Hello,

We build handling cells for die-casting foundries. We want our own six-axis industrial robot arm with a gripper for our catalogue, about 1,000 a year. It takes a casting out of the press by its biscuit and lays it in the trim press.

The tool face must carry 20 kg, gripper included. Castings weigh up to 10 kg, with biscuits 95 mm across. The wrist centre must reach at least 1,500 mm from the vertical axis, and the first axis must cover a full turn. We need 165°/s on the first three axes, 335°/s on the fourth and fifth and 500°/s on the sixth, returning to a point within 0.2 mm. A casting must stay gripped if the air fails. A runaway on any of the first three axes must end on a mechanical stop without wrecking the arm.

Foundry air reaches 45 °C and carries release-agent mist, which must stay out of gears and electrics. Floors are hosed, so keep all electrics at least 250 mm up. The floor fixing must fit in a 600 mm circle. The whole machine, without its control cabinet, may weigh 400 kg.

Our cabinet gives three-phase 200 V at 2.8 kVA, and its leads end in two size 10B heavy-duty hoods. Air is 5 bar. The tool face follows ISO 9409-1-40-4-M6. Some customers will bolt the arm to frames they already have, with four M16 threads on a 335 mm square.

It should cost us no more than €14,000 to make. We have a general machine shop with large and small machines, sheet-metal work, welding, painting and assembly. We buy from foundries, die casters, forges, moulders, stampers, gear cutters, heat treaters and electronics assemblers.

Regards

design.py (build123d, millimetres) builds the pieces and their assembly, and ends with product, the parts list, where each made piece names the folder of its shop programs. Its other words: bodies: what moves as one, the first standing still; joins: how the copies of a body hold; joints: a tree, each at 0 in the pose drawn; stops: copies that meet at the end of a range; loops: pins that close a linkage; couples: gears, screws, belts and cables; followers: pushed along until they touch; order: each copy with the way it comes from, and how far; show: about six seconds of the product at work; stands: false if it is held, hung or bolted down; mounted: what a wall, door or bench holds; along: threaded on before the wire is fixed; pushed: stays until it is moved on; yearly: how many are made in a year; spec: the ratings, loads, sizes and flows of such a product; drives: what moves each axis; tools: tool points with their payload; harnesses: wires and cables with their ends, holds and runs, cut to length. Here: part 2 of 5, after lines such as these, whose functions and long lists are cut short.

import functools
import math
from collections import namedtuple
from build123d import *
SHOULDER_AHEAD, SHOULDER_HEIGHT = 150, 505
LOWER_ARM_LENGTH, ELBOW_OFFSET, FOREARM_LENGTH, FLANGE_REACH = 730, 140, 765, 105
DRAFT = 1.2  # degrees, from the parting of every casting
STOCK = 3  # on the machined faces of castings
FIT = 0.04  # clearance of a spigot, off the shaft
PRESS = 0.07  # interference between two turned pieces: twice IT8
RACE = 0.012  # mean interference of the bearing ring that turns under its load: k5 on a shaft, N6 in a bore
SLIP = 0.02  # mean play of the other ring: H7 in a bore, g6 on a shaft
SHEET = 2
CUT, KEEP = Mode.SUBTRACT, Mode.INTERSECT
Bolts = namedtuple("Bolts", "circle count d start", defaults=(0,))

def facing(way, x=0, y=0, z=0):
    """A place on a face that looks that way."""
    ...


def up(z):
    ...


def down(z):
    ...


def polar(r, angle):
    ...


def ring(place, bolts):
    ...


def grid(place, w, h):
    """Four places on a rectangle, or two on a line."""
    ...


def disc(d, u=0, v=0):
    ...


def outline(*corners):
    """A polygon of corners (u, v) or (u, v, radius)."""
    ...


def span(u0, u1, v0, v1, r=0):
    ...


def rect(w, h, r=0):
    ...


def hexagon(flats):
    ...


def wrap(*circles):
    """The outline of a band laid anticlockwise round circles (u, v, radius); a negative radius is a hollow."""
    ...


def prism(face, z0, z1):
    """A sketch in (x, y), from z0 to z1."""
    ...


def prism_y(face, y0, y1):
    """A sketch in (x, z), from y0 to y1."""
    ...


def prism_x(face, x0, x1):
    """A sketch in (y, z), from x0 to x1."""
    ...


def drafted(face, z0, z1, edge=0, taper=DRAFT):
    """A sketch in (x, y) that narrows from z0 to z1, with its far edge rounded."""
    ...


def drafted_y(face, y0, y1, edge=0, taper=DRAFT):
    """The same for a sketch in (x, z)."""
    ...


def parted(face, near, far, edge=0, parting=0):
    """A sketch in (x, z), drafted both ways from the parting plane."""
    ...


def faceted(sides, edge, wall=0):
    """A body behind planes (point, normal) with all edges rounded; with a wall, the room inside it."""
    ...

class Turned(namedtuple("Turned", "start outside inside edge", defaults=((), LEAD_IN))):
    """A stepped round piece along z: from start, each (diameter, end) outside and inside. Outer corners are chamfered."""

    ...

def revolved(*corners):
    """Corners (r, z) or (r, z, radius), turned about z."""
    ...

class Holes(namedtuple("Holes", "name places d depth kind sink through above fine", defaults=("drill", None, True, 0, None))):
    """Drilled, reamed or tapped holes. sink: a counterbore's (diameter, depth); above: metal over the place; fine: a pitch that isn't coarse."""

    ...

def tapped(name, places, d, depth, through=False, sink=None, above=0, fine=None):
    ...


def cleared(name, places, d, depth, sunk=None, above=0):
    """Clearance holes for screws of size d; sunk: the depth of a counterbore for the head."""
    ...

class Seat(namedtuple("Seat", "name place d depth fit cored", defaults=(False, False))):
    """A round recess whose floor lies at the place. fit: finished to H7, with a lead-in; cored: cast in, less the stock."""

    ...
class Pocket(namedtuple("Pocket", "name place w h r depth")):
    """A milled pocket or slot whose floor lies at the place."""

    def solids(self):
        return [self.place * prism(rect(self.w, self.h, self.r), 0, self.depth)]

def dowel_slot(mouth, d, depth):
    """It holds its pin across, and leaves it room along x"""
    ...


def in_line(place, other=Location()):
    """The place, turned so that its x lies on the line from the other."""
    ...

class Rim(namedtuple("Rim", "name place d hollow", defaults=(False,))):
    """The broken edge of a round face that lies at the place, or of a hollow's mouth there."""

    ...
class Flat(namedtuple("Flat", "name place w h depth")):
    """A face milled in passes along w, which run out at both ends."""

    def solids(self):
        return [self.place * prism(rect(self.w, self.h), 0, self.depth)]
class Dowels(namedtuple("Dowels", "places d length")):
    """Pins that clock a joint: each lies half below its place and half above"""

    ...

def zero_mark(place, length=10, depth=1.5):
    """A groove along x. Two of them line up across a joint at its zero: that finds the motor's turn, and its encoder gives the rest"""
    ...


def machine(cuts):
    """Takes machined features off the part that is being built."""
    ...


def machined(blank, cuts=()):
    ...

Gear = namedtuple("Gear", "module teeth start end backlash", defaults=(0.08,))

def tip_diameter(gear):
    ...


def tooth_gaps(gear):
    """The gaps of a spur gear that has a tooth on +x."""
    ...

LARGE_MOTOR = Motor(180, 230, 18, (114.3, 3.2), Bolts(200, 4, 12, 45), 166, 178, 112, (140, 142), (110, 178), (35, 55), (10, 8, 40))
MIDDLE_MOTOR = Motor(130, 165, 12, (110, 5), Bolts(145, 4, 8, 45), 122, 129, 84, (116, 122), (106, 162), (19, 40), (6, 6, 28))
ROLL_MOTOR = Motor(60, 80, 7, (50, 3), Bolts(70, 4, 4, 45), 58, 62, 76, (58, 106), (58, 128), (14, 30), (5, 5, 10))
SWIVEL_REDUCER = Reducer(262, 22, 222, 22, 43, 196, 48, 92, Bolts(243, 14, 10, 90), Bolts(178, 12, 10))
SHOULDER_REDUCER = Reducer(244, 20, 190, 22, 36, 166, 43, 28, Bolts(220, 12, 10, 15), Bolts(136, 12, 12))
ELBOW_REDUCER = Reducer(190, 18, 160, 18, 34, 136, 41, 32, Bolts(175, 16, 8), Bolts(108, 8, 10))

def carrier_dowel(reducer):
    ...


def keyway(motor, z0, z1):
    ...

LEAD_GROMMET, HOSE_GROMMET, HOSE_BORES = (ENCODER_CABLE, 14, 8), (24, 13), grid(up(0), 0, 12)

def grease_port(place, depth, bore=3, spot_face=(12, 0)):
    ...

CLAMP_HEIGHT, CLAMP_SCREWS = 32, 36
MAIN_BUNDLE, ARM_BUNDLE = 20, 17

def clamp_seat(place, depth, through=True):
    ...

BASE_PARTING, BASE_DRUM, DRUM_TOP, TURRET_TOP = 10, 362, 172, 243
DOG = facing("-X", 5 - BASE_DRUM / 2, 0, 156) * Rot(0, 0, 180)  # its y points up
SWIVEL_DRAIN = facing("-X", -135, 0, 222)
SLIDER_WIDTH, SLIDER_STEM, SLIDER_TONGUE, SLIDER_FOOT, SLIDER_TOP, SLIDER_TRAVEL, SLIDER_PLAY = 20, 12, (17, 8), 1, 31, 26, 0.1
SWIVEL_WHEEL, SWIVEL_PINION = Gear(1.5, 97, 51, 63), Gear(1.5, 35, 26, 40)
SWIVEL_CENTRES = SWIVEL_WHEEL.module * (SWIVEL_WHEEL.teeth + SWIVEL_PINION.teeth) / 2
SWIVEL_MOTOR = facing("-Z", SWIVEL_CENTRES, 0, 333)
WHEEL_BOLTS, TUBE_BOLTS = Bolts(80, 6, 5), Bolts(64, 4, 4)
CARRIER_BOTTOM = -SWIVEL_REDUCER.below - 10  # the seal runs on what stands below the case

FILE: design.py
SWIVEL_WHEEL_BLANK = Turned(SWIVEL_WHEEL.start, [(tip_diameter(SWIVEL_WHEEL), SWIVEL_WHEEL.end)], [(90, 53), (61, 56), (65 - RACE, SWIVEL_WHEEL.end)])
SWIVEL_WHEEL_HOLES = cleared("screws", ring(up(SWIVEL_WHEEL.end), WHEEL_BOLTS), 5, 10, 5)


def make_swivel_wheel():
    with BuildPart() as wheel:
        add(SWIVEL_WHEEL_BLANK.solid())
        add(tooth_gaps(SWIVEL_WHEEL), mode=CUT)
        machine([SWIVEL_WHEEL_HOLES])
    return wheel.part


SWIVEL_PINION_BLANK = Turned(10, [(36, SWIVEL_PINION.start), (tip_diameter(SWIVEL_PINION), SWIVEL_PINION.end)], [(MIDDLE_MOTOR.shaft[0], SWIVEL_PINION.end)])
SWIVEL_PINION_SET = tapped("set screw", [facing("+X", 18, 0, 18)], 5, 7, True)


def make_swivel_pinion():
    with BuildPart() as pinion:
        add(SWIVEL_PINION_BLANK.solid())
        add(tooth_gaps(SWIVEL_PINION), mode=CUT)
        add(keyway(MIDDLE_MOTOR, SWIVEL_PINION_BLANK.start, SWIVEL_PINION.end), mode=CUT)
        machine([SWIVEL_PINION_SET])
    return pinion.part


CABLE_TUBE_TOP, CABLE_TUBE_BORE, SWIVEL_BUSH_BORE = 93, 44, 38
CABLE_TUBE = Turned(CARRIER_BOTTOM - 4, [(74, CARRIER_BOTTOM), (50 - SLIP, CABLE_TUBE_TOP)], [(CABLE_TUBE_BORE, CABLE_TUBE_TOP)], 1)
CABLE_TUBE_HOLES = cleared("screws", ring(down(CABLE_TUBE.start), TUBE_BOLTS), 4, 4)


def make_cable_tube():
    return machined(CABLE_TUBE.solid(), [CABLE_TUBE_HOLES])


# ================================================================ Turning head
SKIRT, RIM_BORE, SKIRT_BOTTOM, RIM_TOP, DECK, HEAD_WALL = 424, 392, 178, 203, 325, 8
TOWER_HALF, BAY_HALF = 84, 71
HEAD_PLAN = [(-207, 207, 204), (-207, -86, 200), (-108, -185, 100), (172, -185, 60), (207, -60, 200), (207, 207, 204)]
TOWER = [(-186, 300), (-190, 356, 25), (-279, 415, 70), (-289, 505, 300), (-287, 649, 75), (-110, 656, 120), (38, 549, 120), (96, 524, 40), (138, 524, 12), (138, 446, 60),
         (196, 352, 100), (198, 300)]
HUMP_INNER = [(-180, 290), (-120, 346, 40), (-22, 360, 50), (16, 436, 20), (134, 436, 20), (192, 346, 60), (222, 290)]
HUMP_OUTER = [(-165, 290), (-102, 338, 40), (-22, 339, 50), (16, 342, 20), (128, 342, 20), (168, 322, 60), (196, 290)]
MOTOR_POCKET = [(-196, 370, 60), (-268, 421, 60), (-277, 505, 250), (-275, 638, 65), (-113, 644, 110), (40, 530, 60), (4, 418, 150), (-78, 360, 120)]
POCKET_RIBS = (75, 100, 125, 143, 222, 240)  # degrees round the shoulder
BAY = [(-60, DECK, 8), (260, DECK), (260, 700), (-14, 700), (-14, 450, 130), (-60, 398, 20)]
TOWER_CORE, TOWER_CORE_END = (-22, 60, DECK + 3, 368, 12), -152  # the bay runs on under the shoulder
ARM_RELIEF = [(-99, 348), (-164, 195), (-150, 195), (-150, 164), (-300, 164), (-300, 348)]  # the lower arm dips into it
CROWN_PAD, CROWN_PAD_FACE = [(-176, 640), (-160, 674, 5), (-86, 674, 5), (-78, 628)], 30
LEDGE, LEDGE_GUSSET = (-218, -140, 277, 308, 5), [(-201, 282, 2), (-186, 196, 2), (-170, 196, 2), (-170, 282, 2)]
SKIRT_STEPS = [((-25, 104, 196, 218, 5), -195), ((2, 92, 210, 240, 5), -190)]  # each pad's outline, and the y of its face
INSPECTION = facing("-Y", -31, -187, 298)
INSPECTION_SIZE, INSPECTION_SCREW_PITCH = (124, 102), (102, 82)
EYES = [Pos(114, -95, 522) * Rot(0, 0, 20), Pos(114, 79, 522)]
# The lower arm passes the far eye. A shim, picked from 0.1 to 0.8, brings its ring within 12 degrees of parallel to the arm, and thread locker keeps it there
EYE_SHIM = Turned(0, [(25, 0.5)], [(10.5, 0.5)], 0)
SHOULDER_MOTOR = facing("+Y", -SHOULDER_AHEAD, -40, SHOULDER_HEIGHT)
SHOULDER_GEARBOX, SHOULDER_RECESS = facing("+Y", -SHOULDER_AHEAD, 55, SHOULDER_HEIGHT), SHOULDER_REDUCER.flange + 4
SHOULDER_RANGE = (-155, 110)  # from upright; forward is negative
# The shoulder's hard stops: just past each end of the range, an edge of the lower arm lands flat on a urethane block that solid iron backs.
# The stretched arm with a 10 kg casting brings 400 J at full speed; a block takes them in 11 mm, at 75 kN
BUFFER_SIZE, BUFFER_PLATE, BUFFER_SCREW_PITCH, BUFFER_Y, BUFFER_LEAD = (90, 50, 35), 4, 60, 130, 0.8
ARM_STRIKES = [Pos(-98.5, BUFFER_Y, 210) * Rot(0, 92.6, 0), Pos(46.3, BUFFER_Y, 255) * Rot(0, -94.4, 0)]  # on the lower arm's edges, z into the arm
BUFFERS = [Pos(-SHOULDER_AHEAD, 0, SHOULDER_HEIGHT) * Rot(0, end + math.copysign(BUFFER_LEAD, end), 0) * strike * up(-BUFFER_SIZE[2]) for end, strike in zip(SHOULDER_RANGE, ARM_STRIKES)]
BUFFER_SEAT_ENDS, BUFFER_SEAT_EDGE, BUFFER_SEAT_WIDTH = [(-100, 80), (-50, 130)], 103, 90  # each seat runs on past its block, to let the arm overrun
BUFFER_SEATS = [Flat("buffer seat", place * Pos((a + b) / 2, BUFFER_SEAT_EDGE + BUFFER_SEAT_WIDTH / 2 - BUFFER_Y), b - a, BUFFER_SEAT_WIDTH, STOCK + 1)
                for place, (a, b) in zip(BUFFERS, BUFFER_SEAT_ENDS)]
BUFFER_THREADS = tapped("buffers", [p for place in BUFFERS for p in grid(place, BUFFER_SCREW_PITCH, 0)], 8, 15)
BUFFER_WEDGE = [(-48, -40), (48, -12), (48, 10), (-48, 10)]  # under the rear block
BUFFER_BACKS = [[(-20, 348), (-20, 300), (-62, 300, 20), (-110, 205, 10), (-138, 164), (-300, 164), (-300, 348)], [(6, 330), (6, 299), (100, 299), (220, 286), (220, 330)]]
DECK_CLAMP = Pos(-48, 160, DECK - 5)
BAY_CLAMP = facing("+X", -11, 0, 510)  # the harness twists freely from the base up to here
# The striker is the swivel's fuse. Its stem stays elastic under the drive's peak torque, and bends at 24 kN, a third of what the dog's screws bear.
# A full-speed overrun of 530 J bends it by 28 degrees, and it holds to 45; it is seen and changed from outside
STRIKER, STRIKER_THICKNESS, STRIKER_SCREW_PITCH = facing("+X", 172, 0, 255), 20, 54
STRIKER_HALF = [(10, SKIRT_BOTTOM - STRIKER.position.Z, 1), (13.3, -17, 6), (42, -17, 4), (42, 17, 8)]
STRIKER_BOSS, STRIKER_NOTCH, TURRET_ROOM = (-55, 55, 228, 286, 6), (-47, 47, 160, 277, 10), [(0, 160), (148, 160), (140, 274), (100, 274), (100, 315), (0, 315)]
DRAIN_ACCESS = facing("+Y", 0, 206, SWIVEL_DRAIN.position.Z)  # a quarter turn brings it before the swivel's grease outlet
SWIVEL_SEAL, TUBE_SEAL, SHOULDER_SEAL = (222, 242, 7), (50, 62, 7), (50, 68, 8)
SEAL_FACE, GEAR_ROOM_TOP = 277, 312
SWIVEL_OUTPUT = down(TURRET_TOP + SWIVEL_REDUCER.face)
HEAD_NIPPLES = [Pos(10, -52, DECK), Pos(16, 54, DECK), SHOULDER_MOTOR * down(0) * Pos(0, 102)]
DECK_DRAINS = Holes("drain holes", [Pos(x, y, DECK) for x, y in ((-8, 178), (55, 170), (178, 61), (178, -61), (-150, -110))], 8, 4 * HEAD_WALL)  # they also take the fixture's screws
SWIVEL_MOTOR_FACE = Pocket("swivel motor face", SWIVEL_MOTOR * down(0) * Pos(5, 0), 160, 138, 26, STOCK)
SHOULDER_MOTOR_FACE = Seat("shoulder motor face", SHOULDER_MOTOR * down(0), LARGE_MOTOR.corners + 3, STOCK)
HEAD_CUTS = [
    Seat("skirt", down(SKIRT_BOTTOM), SKIRT + 6, STOCK), Rim("skirt", down(SKIRT_BOTTOM), SKIRT),
    Seat("seal face", down(SEAL_FACE), 276, STOCK),
    Seat("large seal", down(SEAL_FACE + SWIVEL_SEAL[2]), SWIVEL_SEAL[1], SWIVEL_SEAL[2], True, True),
    Seat("room for the case", SWIVEL_OUTPUT * up(3), SWIVEL_REDUCER.barrel + 6, 4, cored=True),
    Seat("carrier seat", SWIVEL_OUTPUT, SWIVEL_REDUCER.carrier, 3, True, True),
    Seat("tube seal", down(GEAR_ROOM_TOP + TUBE_SEAL[2]), TUBE_SEAL[1], TUBE_SEAL[2], True),
    Seat("tube way", down(DECK + 1), 53, 7),
    tapped("through bolts", ring(SWIVEL_OUTPUT, SWIVEL_REDUCER.carrier_bolts)[1:], 10, 23), carrier_dowel(SWIVEL_REDUCER).slot(SWIVEL_OUTPUT * down(0), down),
    zero_mark(down(SKIRT_BOTTOM) * Pos(2 - SKIRT / 2, 0), depth=3), zero_mark(facing("+Y", -SHOULDER_AHEAD - 130, TOWER_HALF, SHOULDER_HEIGHT), 16),
    Holes("drain access", [DRAIN_ACCESS], 22, 12, sink=(30, 0), above=2), tapped("bay clamp", grid(BAY_CLAMP, CLAMP_SCREWS, 0), 5, 9),
    Seat("swivel motor pilot", SWIVEL_MOTOR * down(6), MIDDLE_MOTOR.pilot[0], 6, True),
    Seat("pinion room", SWIVEL_MOTOR * down(46), 58, 40),
    tapped("swivel motor", ring(SWIVEL_MOTOR * down(0), MIDDLE_MOTOR.bolts), 8, 15),
    *[cut for place in HEAD_NIPPLES[:2] for cut in grease_port(place, 14, spot_face=None)],
    *[Seat("eye seat", eye, 28, 6) for eye in EYES], tapped("lifting eyes", EYES, 10, 20), *clamp_seat(DECK_CLAMP, 10, False),
    Pocket("striker seat", STRIKER * Pos(0, -8), 90, 56, 8, STOCK), tapped("striker", grid(STRIKER, STRIKER_SCREW_PITCH, 0), 12, 36, True),
    SHOULDER_MOTOR_FACE, Rim(SHOULDER_MOTOR_FACE.name, SHOULDER_MOTOR_FACE.place * up(STOCK), SHOULDER_MOTOR_FACE.d, True),
    Seat("shoulder motor pilot", SHOULDER_MOTOR * down(5), LARGE_MOTOR.pilot[0], 5, True),
    Seat("input seal", SHOULDER_MOTOR * down(20), SHOULDER_SEAL[1], 15, True),
    Seat("input way", SHOULDER_MOTOR * up(19), 56, 7, True),
    tapped("shoulder motor", ring(SHOULDER_MOTOR * down(0), LARGE_MOTOR.bolts), 12, 20), *grease_port(HEAD_NIPPLES[2], 32),
    Flat("inspection face", INSPECTION, 140, 116, STOCK), Pocket("inspection opening", INSPECTION * Pos(0, -10, -26), 84, 44, 12, 26),
    tapped("inspection plate", grid(INSPECTION, *INSPECTION_SCREW_PITCH), 5, 8),
    Seat("reducer face", SHOULDER_GEARBOX, SHOULDER_RECESS, 30, cored=True), Rim("reducer's recess", facing("+Y", -SHOULDER_AHEAD, TOWER_HALF, SHOULDER_HEIGHT), SHOULDER_RECESS, True),
    Seat("reducer seat", SHOULDER_GEARBOX * up(-33), SHOULDER_REDUCER.barrel, 33, True, True),
    tapped("reducer", ring(SHOULDER_GEARBOX, SHOULDER_REDUCER.case_bolts), 10, 18)]


def inset(face, wall):
    return Face(face.outer_wire().offset_2d(-wall))


def side_view(place, *corners):
    """A sketch in (x, z) whose corners are given from a place that is turned about y."""
    return outline(*[tuple((place * Pos(u, 0, v)).position)[::2] for u, v in corners])


def head_skirt(wall=0):
    """The skirt with its deck and the hump on the motor's side; with a wall, the room inside."""
    plan = inset(outline(*HEAD_PLAN), wall) if wall else outline(*HEAD_PLAN)
    ends = [facing("-Y", 0, y, -1.4 * wall) * outline(*[(c[0] - wall * (c[0] > 100) + wall * (c[0] < 100), *c[1:]) for c in rows]).outer_wire()
            for rows, y in ((HUMP_INNER, -BAY_HALF - 3), (HUMP_OUTER, -192))]
    with BuildPart() as hump:
        add(Solid.make_loft(ends, ruled=True))
        add(prism(plan, 296, 450), mode=KEEP)
        if wall:
            add(prism(span(-250, 250, -TOWER_HALF, 0), 0, 500), mode=CUT)
    with BuildPart() as skirt:
        add(prism(plan, 150, 350))
        add(parted(span(-300, 300, RIM_TOP - 12 + wall, DECK - wall), -220, 220), mode=KEEP)
        fillet([e for e in skirt.edges() if e.bounding_box().min.Z > 300 and e.bounding_box().size.Y > 0.1], 16 - wall)
        add(hump.part)
    return skirt.part


@functools.cache
def head_skin():
    with BuildPart() as skin:
        add(head_skirt())
        add(revolved((0, SKIRT_BOTTOM - STOCK), (SKIRT / 2, SKIRT_BOTTOM - STOCK), (SKIRT / 2, RIM_TOP, 4), (180, RIM_TOP + 4), (0, RIM_TOP + 4)))
        add(drafted_y(outline(*ARM_RELIEF), TOWER_HALF + 1, 220, taper=-DRAFT), mode=CUT)
        add(drafted_y(side_view(BUFFERS[1], *BUFFER_WEDGE), BAY_HALF + 4, BUFFER_Y + BUFFER_SIZE[1] / 2 + 3))
        for place, (a, b) in zip(BUFFERS, BUFFER_SEAT_ENDS):
            add(drafted_y(side_view(place, (a, STOCK), (b, STOCK), (b, 60), (a, 60)), BUFFER_SEAT_EDGE - STOCK, 220, taper=-DRAFT), mode=CUT)
        add(parted(outline(*TOWER), -TOWER_HALF, TOWER_HALF, 7))
        add(parted(span(*LEDGE), -112, TOWER_HALF - 2, 2))
        add(drafted_y(outline(*LEDGE_GUSSET), -40, -104))
        add([drafted_y(span(*step), -181, face, 2) for step, face in SKIRT_STEPS])
        x, y, z = INSPECTION.position
        add(drafted_y(Pos(x, z) * rect(INSPECTION_SIZE[0] + 8, INSPECTION_SIZE[1] + 8, 10), -70, y - STOCK))
        add(parted(span(96, 132, 488, 528, 7), -112, 91, 3))  # bosses of the lifting eyes
        add(drafted_y(outline(*CROWN_PAD), CROWN_PAD_FACE, TOWER_HALF - 1, 3))
        add(drafted_y(outline(*MOTOR_POCKET), -TOWER_HALF - 40, SHOULDER_MOTOR.position.Y - STOCK, 5), mode=CUT)
        for angle in POCKET_RIBS:
            add(drafted_y(Pos(-SHOULDER_AHEAD, SHOULDER_HEIGHT) * Rot(0, 0, angle) * span(119, 160 if 120 < angle < 150 else 141, -5, 5, 4), -30, 8 - TOWER_HALF, 2))
    return skin.part


def head_casting():
    with BuildPart() as room:
        add(head_skirt(HEAD_WALL))
        add(prism(inset(outline(*HEAD_PLAN), HEAD_WALL + 2) & disc(RIM_BORE), 160, 220))
        for boss in (*[prism_y(outline(*back), TOWER_HALF - HEAD_WALL, 220) for back in BUFFER_BACKS], prism_x(span(*STRIKER_BOSS), 100, 220)):
            add(boss - revolved(*TURRET_ROOM), mode=CUT)
        add(prism(disc(RIM_BORE - 6), 160, DOG.position.Z + SLIDER_TOP + 4))  # the stop slider runs in here
        add(revolved((80, SEAL_FACE - STOCK), (133, SEAL_FACE - STOCK), (135, 330), (0, 330), (0, GEAR_ROOM_TOP), (80, GEAR_ROOM_TOP, 3)), mode=CUT)
        add([p * prism(disc(24), 0, 28) for p in ring(SWIVEL_MOTOR, MIDDLE_MOTOR.bolts) if p.position.X > SWIVEL_CENTRES], mode=CUT)
        add([p * prism(disc(18), -20, 0) for p in grid(INSPECTION, *INSPECTION_SCREW_PITCH)], mode=CUT)
    with BuildPart() as casting:
        add(head_skin())
        add(prism_y(outline(*BAY), -BAY_HALF, BAY_HALF), mode=CUT)
        add(facing("+X") * drafted(span(*TOWER_CORE), BAY[0][0] + 10, TOWER_CORE_END, 8), mode=CUT)
        add(SWIVEL_MOTOR * prism(rect(130, 130, 20), -STOCK, 12))
        add(room.part, mode=CUT)
        add(BAY_CLAMP * prism(rect(56, 22, 4), -6, 0))
        add(prism_x(span(*STRIKER_NOTCH), STRIKER.position.X + STOCK, SKIRT), mode=CUT)
        add(SHOULDER_MOTOR * revolved((0, 26), (42, 26, 4), (50, 14, 4), (80, 14, 4), (86, 30, 4), (124, 30, 10), (124, 66, 10), (0, 66)), mode=CUT)  # grease room
        add(prism_y(span(-56, -4, DECK + 10, 400, 14), BAY_HALF - 5, TOWER_HALF + 1), mode=CUT)  # the harness leaves the bay here
    return casting.part


def make_head():
    return machined(head_casting(), [DECK_DRAINS, SWIVEL_MOTOR_FACE, *BUFFER_SEATS, BUFFER_THREADS, *HEAD_CUTS])


STRIKER_HOLES = cleared("screws", grid(up(STRIKER_THICKNESS), STRIKER_SCREW_PITCH, 0), 12, STRIKER_THICKNESS)


def striker_blank():
    return prism(outline(*STRIKER_HALF, *[(-u, v, r) for u, v, r in STRIKER_HALF[::-1]]), 0, STRIKER_THICKNESS)


def make_swivel_striker():
    return machined(striker_blank(), [STRIKER_HOLES])


BUFFER_HOLES = cleared("screws", grid(up(BUFFER_SIZE[2]), BUFFER_SCREW_PITCH, 0), 8, BUFFER_SIZE[2], BUFFER_SIZE[2] - BUFFER_PLATE)


def make_shoulder_buffer():
    """Urethane, bonded to the steel plate on which its screws bear."""
    with BuildPart() as buffer:
        extrude(rect(*BUFFER_SIZE[:2], 4), BUFFER_SIZE[2])
        fillet(buffer.edges().group_by(Axis.Z)[-1], 2)
        machine([BUFFER_HOLES])
    return buffer.part


BOOT_WALL, BOOT_CUFF, BOOT_BORE, BOOT_SHOULDER, BOOT_NECK = 1.5, (49, 13), 42, 100, (20.7, 10)  # the cuff is 2 % under the cable tube
BOOT = up(DECK + 1)


def make_harness_boot():
    """It shuts the cable tube against the open bay. Cuff and neck both turn with the head, and the wires twist freely inside."""
    neck = BOOT.inverse() * BAY_CLAMP * facing("+Y", 0, -10, CLAMP_HEIGHT / 2)
    with BuildPart() as boot:
        for wall, mode in ((BOOT_WALL, Mode.ADD), (0, CUT)):
            throat = Pos(neck.position) * up(-BOOT_NECK[1]) * disc(BOOT_NECK[0] + 2 * wall)
            extrude(disc(BOOT_CUFF[0] + 4 * wall), BOOT_CUFF[1] + wall, mode=mode)
            extrude(disc(BOOT_BORE + 2 * wall), BOOT_SHOULDER, mode=mode)
            loft([up(BOOT_SHOULDER) * disc(BOOT_BORE + 2 * wall), throat], mode=mode)
            extrude(throat, BOOT_NECK[1], mode=mode)
    return boot.part


def make_boot_clamp():
    """An ear clamp, crimped on the boot's cuff."""
    bore, band, width = BOOT_CUFF[0] + 4 * BOOT_WALL, 0.6, 7
    with BuildPart() as clamp:
        for wall, mode in ((band, Mode.ADD), (0, CUT)):
            extrude(disc(bore + 2 * wall), width, mode=mode)
            extrude(span(0, bore / 2 + 3 + wall, -2 - wall, 2 + wall, 0.5 + wall), width, mode=mode)
    return clamp.part


INSPECTION_THICKNESS = 4
INSPECTION_HOLES = cleared("screws", grid(up(INSPECTION_THICKNESS), *INSPECTION_SCREW_PITCH), 5, INSPECTION_THICKNESS)


def make_inspection_plate():
    return machined(prism(rect(*INSPECTION_SIZE, 6), 0, INSPECTION_THICKNESS), [INSPECTION_HOLES])


EYE_THREAD = 17


def make_lifting_eye():
    with BuildPart() as eye:  # DIN 580 M10
        add(revolved((0, -EYE_THREAD), (5, -EYE_THREAD), (5, 0), (12.5, 0), (12.5, 3), (7, 9), (0, 9)))
        with Locations(facing("-Y", z=23)):
            Torus(17.5, 5)
    return eye.part


# ================================================================ Lower arm
ARM_NEAR, ARM_PARTING, ARM_THIN, ARM_FAR, ARM_WALL = 94, 114, 126, 164, 8
ARM_OUTLINE = ((0, 0, 108), (300, 215, -250), (937, 410, -900), (0, LOWER_ARM_LENGTH, 80), (-1079, 660, -1000))
ARM_STEP = (515, 590)  # the box section runs out into the ribbed end between these heights
ARM_POCKETS = [[(-46, 505, 12), (-14, 505, 12), (-16, 640, 8), (-62, 648, 8)], [(4, 528, 11), (34, 528, 11), (46, 640, 8), (-4, 638, 8)]]
ARM_WINDOWS = [(-54, -6, 215, 345, 20), (-47, 11, 505, 600, 14)]
CORE_PLUGS = [facing("-Y", x, ARM_NEAR, z) for x, z in ((-62, 367), (-45, 478))]
USER_THREADS = [facing("-Y", x, ARM_NEAR, z) for x, z in ((-78, 392), (-62, 506))]
SLING_THREAD = tapped("sling thread", [facing("-X", -94, 132, 298)], 12, 13, True, above=2)
HUB_POCKETS, HUB_POCKET_DEPTH = [(-84, -50, 124, 208, 6), (6, 36, 124, 208, 6)], 12
STRIKE_WALLS = [(-120, -80, 100, 272, 6), (26, 70, 100, 315, 6)]  # the edges are thicker where they meet the buffers
SHOULDER_OUTPUT, ELBOW_OUTPUT = facing("+Y", 0, ARM_NEAR + 4, 0), facing("+Y", 0, ARM_NEAR + 4, LOWER_ARM_LENGTH)
HUB_COVER, HUB_COVER_DIAMETER, HUB_COVER_BOLTS = facing("+Y", y=ARM_FAR + 2), 194, Bolts(180, 6, 5)
ARM_CLAMPS = [facing("+Y", -24, ARM_FAR - 1, 165), facing("+Y", -18, ARM_THIN - 1, 612)]
ARM_EARTH = facing("+Y", 16, ARM_FAR - 1, 240)
SHOULDER_BOLTS = cleared("shoulder bolts", ring(SHOULDER_OUTPUT * up(22), SHOULDER_REDUCER.carrier_bolts), 12, 22)
ELBOW_BOLTS = cleared("elbow bolts", ring(ELBOW_OUTPUT * up(28), ELBOW_REDUCER.carrier_bolts), 10, 28, 10, above=1)
GREASE_OUTLETS = [SHOULDER_OUTPUT * up(22), ELBOW_OUTPUT * up(22)]
ARM_HOLES = Holes("fixture holes", [facing("-Y", x, ARM_NEAR, z) for x, z in ((-67, 136), (18, 136), (-50, 634), (30, 626))], 6.8, ARM_FAR - ARM_NEAR)
ARM_GATE = Flat("gate pad", facing("-Z", 0, ARM_PARTING, -ARM_OUTLINE[0][2] - 1), 50, 30, STOCK)
ARM_CUTS = [
    Seat("cover face", HUB_COVER, HUB_COVER_DIAMETER + 4, STOCK), Seat("bolt face", SHOULDER_OUTPUT * up(22), 158, STOCK), SHOULDER_BOLTS, ELBOW_BOLTS,
    tapped("hub cover", ring(HUB_COVER, HUB_COVER_BOLTS), 5, 10), tapped("grease outlets", GREASE_OUTLETS, 10, 22, True, (20, 0), 7),
    *clamp_seat(ARM_CLAMPS[0], 9), *clamp_seat(ARM_CLAMPS[1], 14), tapped("earth", [ARM_EARTH], 5, ARM_WALL - 1, True, (24, 0), 2),
    Seat("shoulder carrier seat", SHOULDER_OUTPUT * down(0), SHOULDER_REDUCER.carrier, 4, True),
    Seat("elbow carrier seat", ELBOW_OUTPUT * down(0), ELBOW_REDUCER.carrier, 4, True),
    carrier_dowel(SHOULDER_REDUCER).slot(SHOULDER_OUTPUT, down), carrier_dowel(ELBOW_REDUCER).slot(ELBOW_OUTPUT, down), Rim("cover face", HUB_COVER, HUB_COVER_DIAMETER),
    zero_mark(facing("-Y", 4 - ARM_OUTLINE[0][2], ARM_NEAR), 12, 4), zero_mark(facing("-Y", 0, ARM_NEAR, LOWER_ARM_LENGTH + ARM_OUTLINE[3][2] - 4) * Rot(0, 0, 90), 12, 4),
    Holes("core plugs", CORE_PLUGS, 22, 34), tapped("user threads", USER_THREADS[:1], 6, 12, True), tapped("user thread", USER_THREADS[1:], 6, 10), SLING_THREAD]


@functools.cache
def lower_arm_skin():
    with BuildPart() as skin:
        add(parted(wrap(*ARM_OUTLINE), ARM_NEAR, ARM_FAR + 5, parting=ARM_PARTING))
        add(prism_x(outline((ARM_FAR, -200), (ARM_FAR, ARM_STEP[0], 60), (ARM_THIN, ARM_STEP[1], 40), (ARM_THIN, 900), (200, 900), (200, -200)), -200, 200), mode=CUT)
        fillet([e for e in skin.edges() if e.bounding_box().min.Y > ARM_PARTING + 5 and e.bounding_box().size.Z > 0.01], 9)
        fillet(skin.faces().sort_by(Axis.Y)[0].edges(), 7)
        add(parted(span(-22, 22, ARM_GATE.place.position.Z - 2, -100), ARM_PARTING - 14, ARM_PARTING + 4, parting=ARM_PARTING))
        add(drafted_y(disc(HUB_COVER_DIAMETER), ARM_FAR - 5, ARM_FAR + 2 + STOCK))
        add(drafted_y(disc(168), ARM_FAR + 10, SHOULDER_OUTPUT.position.Y + 22 + STOCK, 3), mode=CUT)
        add([drafted_y(outline(*pocket), ARM_NEAR - 1, ARM_NEAR + 19, 4, 4) for pocket in ARM_POCKETS], mode=CUT)
        add([drafted_y(span(*pocket), ARM_NEAR - 1, ARM_NEAR + HUB_POCKET_DEPTH, 3, 4) for pocket in HUB_POCKETS], mode=CUT)
    return skin.part


def lower_arm_casting():
    floor, roof = ARM_NEAR + ARM_WALL, ARM_FAR - ARM_WALL
    with BuildPart() as room:
        add(prism_y(outline((-92, 118, 14), (52, 118, 14), (36, 220, 200), (26, 400, 400), (26, 480, 60), (10, 530, 60), (10, 620, 8), (-46, 620, 8), (-46, 530, 60), (-76, 480, 60)), floor, roof))
        fillet(room.edges().group_by(Axis.Y)[0] + room.edges().group_by(Axis.Y)[-1], 5)
        add(prism_x(outline((floor - 5, 440), (ARM_THIN + 1, 495, 30), (ARM_THIN + 1, 700), (floor - 5, 700)), -200, 200), mode=CUT)
        add([prism_y(inset(span(*pocket), -ARM_WALL), ARM_NEAR, floor + HUB_POCKET_DEPTH) for pocket in HUB_POCKETS], mode=CUT)
        add([prism_y(span(*wall), ARM_NEAR, ARM_FAR) for wall in STRIKE_WALLS], mode=CUT)
    with BuildPart() as casting:
        add(lower_arm_skin())
        add(room.part, mode=CUT)
        add([prism_y(span(*window), roof - 6, ARM_FAR + 5) for window in ARM_WINDOWS], mode=CUT)
    return casting.part


def make_lower_arm():
    return machined(lower_arm_casting(), [ARM_HOLES, ARM_GATE, *ARM_CUTS])


HUB_COVER_HOLES = cleared("screws", ring(up(SHEET), HUB_COVER_BOLTS), 5, SHEET)


def make_hub_cover():
    return machined(prism(disc(HUB_COVER_DIAMETER), 0, SHEET), [HUB_COVER_HOLES])


# ================================================================ Elbow housing
ELBOW_HALF, ELBOW_FRONT, ELBOW_REAR, ELBOW_WALL, ELBOW_EDGE = 88, -137, 50, 7, 14
ELBOW_DRUM, DRUM_BORE, DRUM_FACE = 196, 178, -130
LEAN = math.tan(math.radians(DRAFT))
FACET = ((-139, -ELBOW_HALF, 190), (0.25, -1, 0.74))
ELBOW_SIDES = [((0, -ELBOW_HALF, 0), (0, -1, 0)), ((0, ELBOW_HALF, 0), (0, 1, 0)), ((-170, 0, 0), (-1, 0, 0)), ((80, 0, 0), (1, 0, 0)), FACET,
               *[(point, (x, s * LEAN, z)) for s in (-1, 1) for point, x, z in (((-60, 0, 218), 0, 1), ((-60, 0, 218), 0.22, 1), ((0, 0, 48), 0, -1))]]
ELBOW_MOTOR, ELBOW_GEARBOX = facing("+Y", y=12), facing("+Y", y=57)
ELBOW_SEAL = (30, 45, 7)
DRUM_MOUTH = facing("-Y", y=-ELBOW_HALF)
DRUM_SCREWS = [Pos(*polar(84, angle)) for angle in (0, 180, 270)]
ROLL_GEARBOX = facing("-X", -185, 0, ELBOW_OFFSET)  # its y points down
ROLL_CASE_DEPTH, ROLL_PLATE_THICKNESS = 40, 8
ROLL_CASE_BOLTS = [Pos(u, v) for u in (-68, 68) for v in (-58, 72)]
ROLL_DOWELS = [Pos(-78, 0), Pos(30, 80)]
ROLL_DOWEL_SLOT = in_line(ROLL_DOWELS[1], ROLL_DOWELS[0])  # plate and housing take the first dowel in a hole, the second in a slot
ELBOW_FRONT_FACE = ROLL_GEARBOX * up(-ROLL_CASE_DEPTH - ROLL_PLATE_THICKNESS)
REAR_FACE = facing("+X", ELBOW_REAR, 0, 0)
REAR_SCREWS = [Pos(-56, 122), Pos(68, 122)]
FRONT_WINDOW, REAR_WINDOW = (-62, 80, 92, 184, 10), (-47, 59, 99, 161, 10)
ELBOW_RANGE = (-80, 190)
# The elbow's hard stops: just past each end of the range, an edge of the lower arm lands flat on a urethane block. One cast lug backs both blocks
STOP_PAD, PAD_FLOOR, PAD_SCREWS = (25, 50, 32), ELBOW_HALF + 2, grid(Pos(18, 0), 0, 28)
PAD_STRIKES = [facing("+Y", x, PAD_FLOOR, z) * Rot(0, 0, angle) for x, z, angle in ((-79.7, 632, 181.6), (46.8, 541, 8.4))]  # on the lower arm's edges, x into the block
ELBOW_PADS = [Rot(0, -end - math.copysign(BUFFER_LEAD, end), 0) * up(-LOWER_ARM_LENGTH) * strike for end, strike in zip(ELBOW_RANGE, PAD_STRIKES)]
PAD_THREADS = [place * p for place in ELBOW_PADS for p in PAD_SCREWS]
STOP_LUG, LUG_TOP = [(-136, 81, 4), (-88, 87, 4), (-90, 122, 12), (-102, 140, 12), (-103, 202, 4), (-136, 202, 4)], PAD_FLOOR + STOP_PAD[2]
LUG_GUSSET = [(12, 50), (ELBOW_HALF, 50), (ELBOW_HALF, 68), (45, 68)]  # the floor is thicker where it leads the blow into the drum
# A metal gland, screwed into the lug, grips and seals the moving end of the harness' loop. It stands where the lower arm never comes
ELBOW_ENTRY, GLAND_THREAD = facing("+Y", -110, LUG_TOP, 106), (25, 12, 1.5)
ENTRY_THREAD = tapped("harness entry", [ELBOW_ENTRY], GLAND_THREAD[0], GLAND_THREAD[1] + 2, fine=GLAND_THREAD[2])
USER_SOCKET, USER_SOCKET_BOLTS = facing("-Y", -107, -ELBOW_HALF, 86), Bolts(31, 4, 3, 20)
AIR_OUTLETS = [facing("-Y", x, -ELBOW_HALF, z) for x, z in ((-79, 73), (-65, 87))]
BULKHEAD_BACK = 16  # the wall is this thick at the socket and the outlets
ENCODER_EXIT = facing("+X", 88, -66, 36)
GUIDE_SEAT = Pos(19, 33, 193)
GUIDE_SCREW_PITCH = 24
SUPPORT_WIDTH, SUPPORT_FOOT, SUPPORT_TONGUE, SUPPORT_STEM, SUPPORT_BAR, SUPPORT_ROOT = 30, 28, 49, 12, 10, 12
SUPPORT_SCREWS = grid(Pos(21, 0), 0, 18)
ELBOW_SUPPORT = REAR_FACE * Pos(0, ELBOW_OFFSET + 6) * Rot(0, 0, 90)
ELBOW_NIPPLE = facing("+X", ELBOW_DRUM / 2 - 5, 33, 17)  # midway between two of the reducer's bolts
BRACKET_THREADS = tapped("user's bracket", [facing("-Y", -120, -ELBOW_HALF, z) for z in (126, 170)], 5, ELBOW_WALL, True)
DRUM_DRAIN = tapped("drain", [facing("-X", -90.5, -16, -31)], 6, 10, True, (13, 0), 5)

ELBOW_CUTS = [
    Seat("reducer face", ELBOW_GEARBOX, ELBOW_DRUM + 2, ELBOW_HALF - 56, cored=True),
    Seat("reducer seat", ELBOW_GEARBOX * up(-20), ELBOW_REDUCER.barrel, 20, True, True),
    Seat("grease room", ELBOW_GEARBOX * up(-28), 124, 8, cored=True),
    tapped("reducer", ring(ELBOW_GEARBOX, ELBOW_REDUCER.case_bolts), 8, 19),
    Seat("drum face", DRUM_MOUTH, ELBOW_DRUM + 1, STOCK),
    Pocket("motor face", ELBOW_MOTOR * down(0), 134, 134, 24, STOCK),
    Seat("motor pilot", ELBOW_MOTOR * down(6), MIDDLE_MOTOR.pilot[0], 6, True),
    Seat("input seal", ELBOW_MOTOR * down(14), ELBOW_SEAL[1], 8, True), Seat("input way", ELBOW_MOTOR * up(-STOCK - 0.5), 35, 17.5 + STOCK, True),
    tapped("motor", ring(ELBOW_MOTOR * down(0), MIDDLE_MOTOR.bolts), 8, 16), tapped("drum cover", [DRUM_MOUTH * p for p in DRUM_SCREWS], 5, 12),
    tapped("air outlets", AIR_OUTLETS, 12, BULKHEAD_BACK, True, fine=1),
    Holes("user socket", [USER_SOCKET], 18, BULKHEAD_BACK + 16), tapped("user socket", ring(USER_SOCKET, USER_SOCKET_BOLTS), 3, 8),
    *[Pocket("stop pad seat", place * Pos(STOP_PAD[0] / 2 - 2, 0), STOP_PAD[0] + 4, STOP_PAD[1] + 24, 8, STOP_PAD[2] + 1) for place in ELBOW_PADS],
    tapped("stop pad, in the front wall", PAD_THREADS[:1], 5, 10), tapped("stop pads", PAD_THREADS[1:], 5, PAD_FLOOR - ELBOW_HALF + ELBOW_WALL, True),
    zero_mark(facing("+Y", 0, ELBOW_HALF, ELBOW_DRUM / 2 + 5) * Rot(0, 0, 90), 14),
    ENTRY_THREAD, Holes("harness way", [ELBOW_ENTRY], ENTRY_THREAD.drill, LUG_TOP - ELBOW_HALF + ELBOW_WALL), BRACKET_THREADS, DRUM_DRAIN,
    Flat("front face", ELBOW_FRONT_FACE * Pos(0, 7), 184, 180, STOCK),
    tapped("roll unit", [ELBOW_FRONT_FACE * p for p in ROLL_CASE_BOLTS], 8, 18),
    Holes("dowel", [ELBOW_FRONT_FACE * ROLL_DOWELS[0]], 6, 8, "ream", through=False), dowel_slot(ELBOW_FRONT_FACE * ROLL_DOWEL_SLOT, 6, 8),
    Flat("rear face", REAR_FACE * Pos(0, 143), 184, 114, STOCK),
    tapped("rear cover", [REAR_FACE * p for p in REAR_SCREWS], 5, 13, True), tapped("harness support", [ELBOW_SUPPORT * p for p in SUPPORT_SCREWS], 4, 13, True),
    *grease_port(ELBOW_NIPPLE, 36, 4), Holes("encoder cable", [ENCODER_EXIT], LEAD_GROMMET[1], 14, sink=(22, 0), above=8),
    Pocket("guide seat", GUIDE_SEAT * Pos(0, -3), 50, 44, 7, 16), tapped("guide", grid(GUIDE_SEAT, GUIDE_SCREW_PITCH, 0), 6, 18, True)]


@functools.cache
def elbow_skin():
    with BuildPart() as skin:
        add(faceted(ELBOW_SIDES, ELBOW_EDGE))
        add(prism(span(ELBOW_FRONT - STOCK, ELBOW_REAR + STOCK, -100, 100), 0, 250), mode=KEEP)
        add(parted(disc(ELBOW_DRUM), -ELBOW_HALF - STOCK, ELBOW_GEARBOX.position.Y + STOCK))
        add(drafted_y(outline(*STOP_LUG), ELBOW_HALF - 2, LUG_TOP, 2))
        add([place * drafted(span(0, STOP_PAD[0], -STOP_PAD[1] / 2, STOP_PAD[1] / 2, 4), -4, STOCK) for place in ELBOW_PADS])
    return skin.part


def elbow_casting():
    with BuildPart() as room:
        add(faceted(ELBOW_SIDES, ELBOW_EDGE, ELBOW_WALL))
        add(prism(span(ELBOW_FRONT + 12, ELBOW_REAR - 12, -100, 100), 0, 250), mode=KEEP)
        add(ELBOW_MOTOR * revolved((0, -STOCK), (97, -STOCK, 5), (97, 34, 5), (106, 38, 5), (106, 90), (0, 90)), mode=CUT)
        add(prism_y(disc(DRUM_BORE), -ELBOW_HALF - 10, ELBOW_MOTOR.position.Y - STOCK))
        add([DRUM_MOUTH * p * prism(disc(17), -24, 12) for p in DRUM_SCREWS], mode=CUT)
        add([ELBOW_FRONT_FACE * p * prism(disc(30), -26, 0) for p in ROLL_CASE_BOLTS], mode=CUT)
        add(GUIDE_SEAT * prism(rect(60, 56, 8), -17, 30), mode=CUT)
        add([place * prism(disc(d), -BULKHEAD_BACK, 0) for place, d in zip([USER_SOCKET, *AIR_OUTLETS], (40, 22, 22))], mode=CUT)
        add(prism_x(outline(*LUG_GUSSET), ELBOW_FRONT, -60), mode=CUT)
    with BuildPart() as casting:
        add(elbow_skin())
        add(room.part, mode=CUT)
        add(prism_x(span(*FRONT_WINDOW), ELBOW_FRONT - 10, ELBOW_FRONT + 13), mode=CUT)
        add(prism_x(span(*REAR_WINDOW), ELBOW_REAR - 13, ELBOW_REAR + 10), mode=CUT)
    return casting.part


def make_elbow_housing():
    return machined(elbow_casting(), ELBOW_CUTS)


def make_elbow_gland():
    """Its halves close round the laid harness, and its nut squeezes a rubber insert with a hole for each cable. It is drawn as one piece"""
    with BuildPart() as gland:
        add(Turned(-GLAND_THREAD[1], [(GLAND_THREAD[0], 24)], edge=1).solid())
        for start, end in ((0, 6), (10, 20)):  # the body's hexagon, and the nut's
            add(spin(30) * prism(hexagon(29) & disc(32), start, end))
        extrude(disc(ARM_BUNDLE), 24, both=True, mode=CUT)
    return gland.part


PAD_HOLES = cleared("screws", [up(STOP_PAD[2]) * p for p in PAD_SCREWS], 5, STOP_PAD[2], 6)


def make_stop_pad():
    """It stands on z = 0, and is struck on x = 0. The lug takes the blow; the screws only keep it in place."""
    return machined(prism(span(0, STOP_PAD[0], -STOP_PAD[1] / 2, STOP_PAD[1] / 2, 2), 0, STOP_PAD[2]), [PAD_HOLES])


# The drum's cover stands on z = 0; the motor's end looks through it.
DRUM_COVER_DEPTH, DRUM_COVER_HOLE = -DRUM_FACE - ELBOW_HALF, 110
DRUM_COVER_SCREWS = cleared("screws", [up(DRUM_COVER_DEPTH) * p for p in DRUM_SCREWS], 5, DRUM_COVER_DEPTH, 7, above=1)
DRUM_COVER_CUTS = [Flat("joint face", down(0), 200, 200, STOCK), DRUM_COVER_SCREWS]
DRUM_COVER_OPENING = Seat("motor opening", up(DRUM_COVER_DEPTH - 5), DRUM_COVER_HOLE, 6)
# A rubber ring shuts the gap round the motor's end against mist. Its collar lies inside, on the cover's 4 mm wall
DRUM_RING, DRUM_RING_SEAT = (MIDDLE_MOTOR.encoder[0], DRUM_COVER_HOLE, 4), DRUM_MOUTH * down(DRUM_COVER_DEPTH - 4)


def drum_cover_casting():
    r, top = ELBOW_DRUM / 2 - 2, DRUM_COVER_DEPTH
    with BuildPart() as casting:
        add(revolved((r, -STOCK), (r - 1, top, 5), (0, top), (0, top - 4), (r - 5.5, top - 4, 3), (r - 4.5, -STOCK)))
        add([drafted(Rot(0, 0, math.degrees(math.atan2(p.position.Y, p.position.X))) * span(76, r - 2, -8, 8, 5), top - 3, -STOCK) for p in DRUM_SCREWS])
    return casting.part


def make_drum_cover():
    return machined(drum_cover_casting(), [*DRUM_COVER_CUTS, DRUM_COVER_OPENING])


COVER_WALL = 4
REAR_COVER_SIDES = [((ELBOW_REAR, -ELBOW_HALF, 0), (0.03, -1, 0)), ((ELBOW_REAR, ELBOW_HALF, 0), (0.03, 1, 0)), ((0, 0, 0), (-1, 0, 0)), FACET,
                    ((ELBOW_REAR, 0, 193), (0.3, 0, 1)), ((92, 0, 180), (0.9, 0, 1)), ((156, 0, 110), (1, 0, 0)), ((ELBOW_REAR, 0, 87), (0.03, 0, -1))]
REAR_COVER_SCREWS = cleared("screws", [REAR_FACE * p * up(50) for p in REAR_SCREWS], 5, 50, 0, above=56)
COVER_BAND, COVER_BAND_LENGTH, COVER_BAND_HEIGHT = [(-72, 121), (-36, 172), (-66, 188), (-100, 150)], 26, 2
HOSE_CLIP = facing("+X", 156, -48, 104)
REAR_COVER_CUTS = [Flat("joint face", facing("-X", ELBOW_REAR, 0, 140), 184, 116, STOCK), REAR_COVER_SCREWS, tapped("hose clip", [HOSE_CLIP], 4, COVER_WALL + 2, True)]


def rear_cover_casting():
    with BuildPart() as room:
        add(faceted(REAR_COVER_SIDES, ELBOW_EDGE, COVER_WALL))
        add([REAR_FACE * p * drafted(Pos(math.copysign(16, p.position.X), 0) * rect(54, 22, 10), 110, -10, taper=2) for p in REAR_SCREWS], mode=CUT)
    with BuildPart() as casting:
        add(faceted(REAR_COVER_SIDES, ELBOW_EDGE))
        add(faceted(REAR_COVER_SIDES, ELBOW_EDGE, -COVER_BAND_HEIGHT) & REAR_FACE * drafted(outline(*COVER_BAND), -STOCK, COVER_BAND_LENGTH, taper=3))
        add(room.part, mode=CUT)
        add(prism(span(ELBOW_REAR - STOCK, 200, -100, 100), 0, 250), mode=KEEP)
    return casting.part


def make_rear_cover():
    return machined(rear_cover_casting(), REAR_COVER_CUTS)


USER_SOCKET_HOLES = cleared("screws", ring(up(3), USER_SOCKET_BOLTS), 3, 3)


def make_user_socket():
    """It is wired outside the housing, and then screwed on by its flange."""
    return machined(Turned(-BULKHEAD_BACK, [(17.5, 0), (38, 3), (22, 9), (24.5, 20)], edge=0.6).solid(), [USER_SOCKET_HOLES])


BULKHEAD_RISE, FITTING_RISE, FITTING_NOSE = 48, 17, 22


def make_bulkhead_elbow():
    """A key in its top screws the stem in; the nose swivels on the stem."""
    with BuildPart() as elbow:
        add(Turned(-BULKHEAD_BACK, [(12, 0), (15, 4), (11, BULKHEAD_RISE + 9)], edge=1).solid())
        extrude(up(BULKHEAD_RISE + 9) * hexagon(5), -3, mode=CUT)
        add(facing("+X", z=BULKHEAD_RISE) * Turned(0, [(9, 8), (10.6, FITTING_NOSE)]).solid())
    return elbow.part


CLIP_WALL, CLIP_OFFSET, HOSE_PITCH = 1.5, 9, 7


def clip_bores(d, count):
    return [facing("+X", 0, CLIP_OFFSET + HOSE_PITCH * k, d / 2 + CLIP_WALL) for k in range(count)]


def make_clip(d, count):
    """A P-clip on z = 0, round hoses or leads that run along x."""
    with BuildPart() as clip:
        extrude(span(-5, 5, -5, CLIP_OFFSET + HOSE_PITCH * (count - 1)), CLIP_WALL)
        add([bore * prism(rect(d + 2 * CLIP_WALL, d + 2 * CLIP_WALL, d / 2), -5, 5) for bore in clip_bores(d, count)])
        add([bore * prism(disc(d), -5, 5) for bore in clip_bores(d, count)], mode=CUT)
        machine([cleared("screw", [up(CLIP_WALL)], 4, CLIP_WALL)])
    return clip.part


SUPPORT_HOLES = cleared("screws", [up(SHEET) * p for p in SUPPORT_SCREWS], 4, SHEET)


def make_harness_support():
    """A foot on z = 0, and a T-shaped tongue that hangs through a window."""
    t = SHEET
    with BuildPart() as support:
        add(prism_y(outline((0, -SUPPORT_TONGUE), (t, -SUPPORT_TONGUE), (t, 0, t), (SUPPORT_FOOT, 0), (SUPPORT_FOOT, t), (0, t, 2 * t)), -SUPPORT_WIDTH / 2, SUPPORT_WIDTH / 2))
        add([prism_x(span(s * SUPPORT_STEM / 2, s * SUPPORT_WIDTH, SUPPORT_BAR - SUPPORT_TONGUE, -SUPPORT_ROOT, 2), -1, t + 1) for s in (-1, 1)], mode=CUT)
        machine([SUPPORT_HOLES])
    return support.part


# Hose guide: a bent tube with a rod in its mouth, welded to a milled angle block.
GUIDE_TUBE, GUIDE_WALL, GUIDE_BEND, GUIDE_RADIUS = 25, 1.5, 19, 75
GUIDE_KNEE, GUIDE_REAR_LEG, GUIDE_FRONT_LEG = Pos(-134, 0, 276), 220, 246
ROD_DIAMETER, ROD_LENGTH, ROD_LAP = 8, 260, 25
GUIDE_ROD = GUIDE_KNEE * facing("-X", ROD_LAP - GUIDE_FRONT_LEG, 0, GUIDE_WALL + (ROD_DIAMETER - GUIDE_TUBE) / 2)
GUIDE_FOOT_LENGTH, GUIDE_FOOT_WIDTH, GUIDE_FOOT_HEIGHT, GUIDE_FOOT_THICKNESS = 42, 31, 36, 10
GUIDE_FOOT_BACK = GUIDE_TUBE / 2 - GUIDE_SEAT.position.Y
GUIDE_FOOT_HOLES = cleared("screws", grid(up(GUIDE_FOOT_THICKNESS), GUIDE_SCREW_PITCH, 0), 6, GUIDE_FOOT_THICKNESS)
GUIDE_FOOT_OUTLINE = [*[(s * GUIDE_FOOT_LENGTH / 2, 0, 1) for s in (-1, 1)],
                      *[(s * GUIDE_FOOT_LENGTH / 2, GUIDE_FOOT_HEIGHT - s * GUIDE_FOOT_LENGTH / 2 * math.tan(math.radians(GUIDE_BEND)), 4) for s in (1, -1)]]
GUIDE_FOOT_CUTS = [Flat("step", Pos(0, GUIDE_FOOT_BACK + GUIDE_FOOT_THICKNESS + 12, GUIDE_FOOT_THICKNESS), GUIDE_FOOT_LENGTH, 24, GUIDE_FOOT_HEIGHT), GUIDE_FOOT_HOLES]
GUIDE_MOUTHS = [GUIDE_KNEE * facing("-X", -GUIDE_FRONT_LEG), GUIDE_KNEE * Rot(0, GUIDE_BEND, 0) * facing("+X", GUIDE_REAR_LEG)]


def make_guide_tube():
    with BuildPart() as tube:
        with BuildLine(Plane.XZ):
            FilletPolyline((-GUIDE_FRONT_LEG, 0), (0, 0), polar(GUIDE_REAR_LEG, -GUIDE_BEND), radius=GUIDE_RADIUS)
        with BuildSketch(Plane.YZ.offset(-GUIDE_FRONT_LEG)):
            Circle(GUIDE_TUBE / 2)
            Circle(GUIDE_TUBE / 2 - GUIDE_WALL, mode=CUT)
        sweep()
    return tube.part


def make_guide_rod():
    return machined(prism(disc(ROD_DIAMETER), 0, ROD_LENGTH))


def make_hose_eye():
    """Clips on the rod; the hoses slide in its eye."""
    return machined(prism(wrap((0, 0, 5.5), (0, -12.5, 9)) - disc(ROD_DIAMETER) - disc(15, 0, -12.5), 0, 6))


def make_guide_bush():
    """Keeps the hoses off the tube's edge; its gap passes the rod."""
    bore = GUIDE_TUBE - 2 * GUIDE_WALL
    with BuildPart() as bush:
        add(Turned(-8, [(bore + PRESS, 0), (GUIDE_TUBE, 2)], [(bore - 2, 2)]).solid())
        add(prism(span(-ROD_DIAMETER / 2 - 0.5, ROD_DIAMETER / 2 + 0.5, 0, GUIDE_TUBE), -8, 2), mode=CUT)
    return bush.part


def make_guide_foot():
    return machined(prism_y(outline(*GUIDE_FOOT_OUTLINE), GUIDE_FOOT_BACK, GUIDE_FOOT_BACK + GUIDE_FOOT_WIDTH), GUIDE_FOOT_CUTS)


# ================================================================ Roll drive
ROLL_WHEEL, ROLL_PINION = Gear(1, 57, -37, -28), Gear(1, 38, 10, 21)
ROLL_CENTRES = ROLL_WHEEL.module * (ROLL_WHEEL.teeth + ROLL_PINION.teeth) / 2
ROLL_OUTLINE = [(-ELBOW_HALF, 91, ELBOW_EDGE), (ELBOW_HALF, 91, ELBOW_EDGE), (ELBOW_HALF, -78, ELBOW_EDGE), (-67, -78, ELBOW_EDGE), (-ELBOW_HALF, -50, ELBOW_EDGE)]
ROLL_PLATE = up(-ROLL_CASE_DEPTH - ROLL_PLATE_THICKNESS)
ROLL_MOTOR_PLACE = ROLL_PLATE * Pos(ROLL_CENTRES, 0)
COLLAR, ROLL_SPIGOT, ROLL_OUTPUT_DIAMETER, ROLL_OUTPUT_FACE, HUB_FACE = 152, 110, 112, 33, 51
SPLINE_BOLTS, HUB_BOLTS = Bolts(132, 8, 5, 22.5), Bolts(84, 8, 6)
NECK_BOLTS = [Pos(*polar(57, 45 + 90 * k + side)) for k in range(4) for side in (-8, 8)]
SLEEVE_SEAL = (30, 40, 5)
ROLL_SPLINE_SCREWS = cleared("reducer", ring(down(-ROLL_CASE_DEPTH), SPLINE_BOLTS), 5, ROLL_CASE_DEPTH, 6)
ROLL_CASE_SCREWS = cleared("housing bolts", [up(-24) * p for p in ROLL_CASE_BOLTS], 8, ROLL_CASE_DEPTH - 24, 0, above=24)
ROLL_NIPPLE, ROLL_OUTLET = facing("-Y", 0, -76, -22), facing("+Y", 0, 88, -22)
ROLL_WEB = (-17, -10)  # cast across the bore for the first hold, and then milled out
ROLL_CASE_CUTS = [
    Flat("rear face", down(-ROLL_CASE_DEPTH) * Pos(0, -6), 184, 178, STOCK),
    Seat("pinion room", down(-16) * Pos(ROLL_CENTRES, 0), 44, ROLL_CASE_DEPTH - 16), ROLL_SPLINE_SCREWS,
    Holes("dowels", [p * down(-ROLL_CASE_DEPTH) for p in ROLL_DOWELS], 6, 9, "ream", through=False),
    Flat("front face", up(0), 170, 170, STOCK), Seat("reducer seat", up(-13), ROLL_SPIGOT, 13, True), Seat("wheel room", up(-ROLL_CASE_DEPTH - 0.5), 66, ROLL_CASE_DEPTH - 12), ROLL_CASE_SCREWS,
    *grease_port(ROLL_NIPPLE, 45, 5), *grease_port(ROLL_OUTLET, 56, 5)]


def roll_case_casting():
    with BuildPart() as casting:
        add(drafted(outline(*ROLL_OUTLINE), -ROLL_CASE_DEPTH - STOCK, STOCK))
        add(revolved((0, -50), (130, -50), (130, -36), (COLLAR / 2 + 3, 0), (COLLAR / 2 - 1, STOCK), (0, STOCK)), mode=KEEP)
        add([drafted(disc(ROLL_SPIGOT - 2 * STOCK), STOCK, ROLL_WEB[1], 3), drafted(disc(60), -ROLL_CASE_DEPTH - STOCK, ROLL_WEB[0], 3)], mode=CUT)
    return casting.part


def make_roll_case():
    return machined(roll_case_casting(), ROLL_CASE_CUTS)


ROLL_PLATE_TOP = up(ROLL_PLATE_THICKNESS)
ROLL_PLATE_CUTS = [Seat("motor pilot", Pos(ROLL_CENTRES, 0), ROLL_MOTOR.pilot[0], ROLL_PLATE_THICKNESS, True),
                   Seat("sleeve seal", ROLL_PLATE_TOP * up(-SLEEVE_SEAL[2]), SLEEVE_SEAL[1], SLEEVE_SEAL[2], True), dowel_slot(ROLL_PLATE_TOP * ROLL_DOWEL_SLOT, 6, ROLL_PLATE_THICKNESS + 0.5),
                   tapped("motor", ring(ROLL_PLATE_TOP * Pos(ROLL_CENTRES, 0), ROLL_MOTOR.bolts), 4, ROLL_PLATE_THICKNESS, True),
                   Holes("dowel", [ROLL_PLATE_TOP * ROLL_DOWELS[0]], 6, ROLL_PLATE_THICKNESS, "ream")]


def roll_plate_blank():
    with BuildPart() as plate:
        extrude(outline(*ROLL_OUTLINE) - disc(33) - disc(ROLL_MOTOR.pilot[0] - 3, ROLL_CENTRES), ROLL_PLATE_THICKNESS)
        machine([cleared("housing bolts", [ROLL_PLATE_TOP * p for p in ROLL_CASE_BOLTS], 8, ROLL_PLATE_THICKNESS)])
    return plate.part


def make_roll_motor_plate():
    return machined(roll_plate_blank(), ROLL_PLATE_CUTS)


ROLL_SPLINE_THREADS = tapped("case", ring(down(0), SPLINE_BOLTS), 5, 14)
ROLL_OUTPUT_THREADS = tapped("output", ring(up(ROLL_OUTPUT_FACE), HUB_BOLTS), 6, 11)
ROLL_INPUT, ROLL_INPUT_END, ROLL_WHEEL_BOLTS = 45, -30, Bolts(40.5, 6, 3)
ROLL_INPUT_THREADS = tapped("wheel", ring(down(ROLL_INPUT_END), ROLL_WHEEL_BOLTS), 3, 7.5)
HUB_DOWEL, NECK_DOWEL = Dowels([Rot(0, 0, 22.5) * Pos(HUB_BOLTS.circle / 2, 0, ROLL_OUTPUT_FACE)], 6, 14), Dowels([Pos(57, 0)], 6, 14)


def make_roll_spline():
    shape = Turned(-12, [(ROLL_SPIGOT - FIT, 0), (COLLAR, 12), (144, 30)], [(ROLL_INPUT + 0.1, -1), (82, 14), (ROLL_OUTPUT_DIAMETER + 0.1, 30)], 1)
    return machined(shape.solid(), [ROLL_SPLINE_THREADS, zero_mark(Pos(72, 0, 30), 6, 3)])


def make_roll_flexspline():
    return machined(Turned(0, [(81, 14.2), (ROLL_OUTPUT_DIAMETER - FIT, ROLL_OUTPUT_FACE)], [(79, 16), (ROLL_INPUT + 0.1, ROLL_OUTPUT_FACE)]).solid(),
                    [ROLL_OUTPUT_THREADS, HUB_DOWEL.holes()])
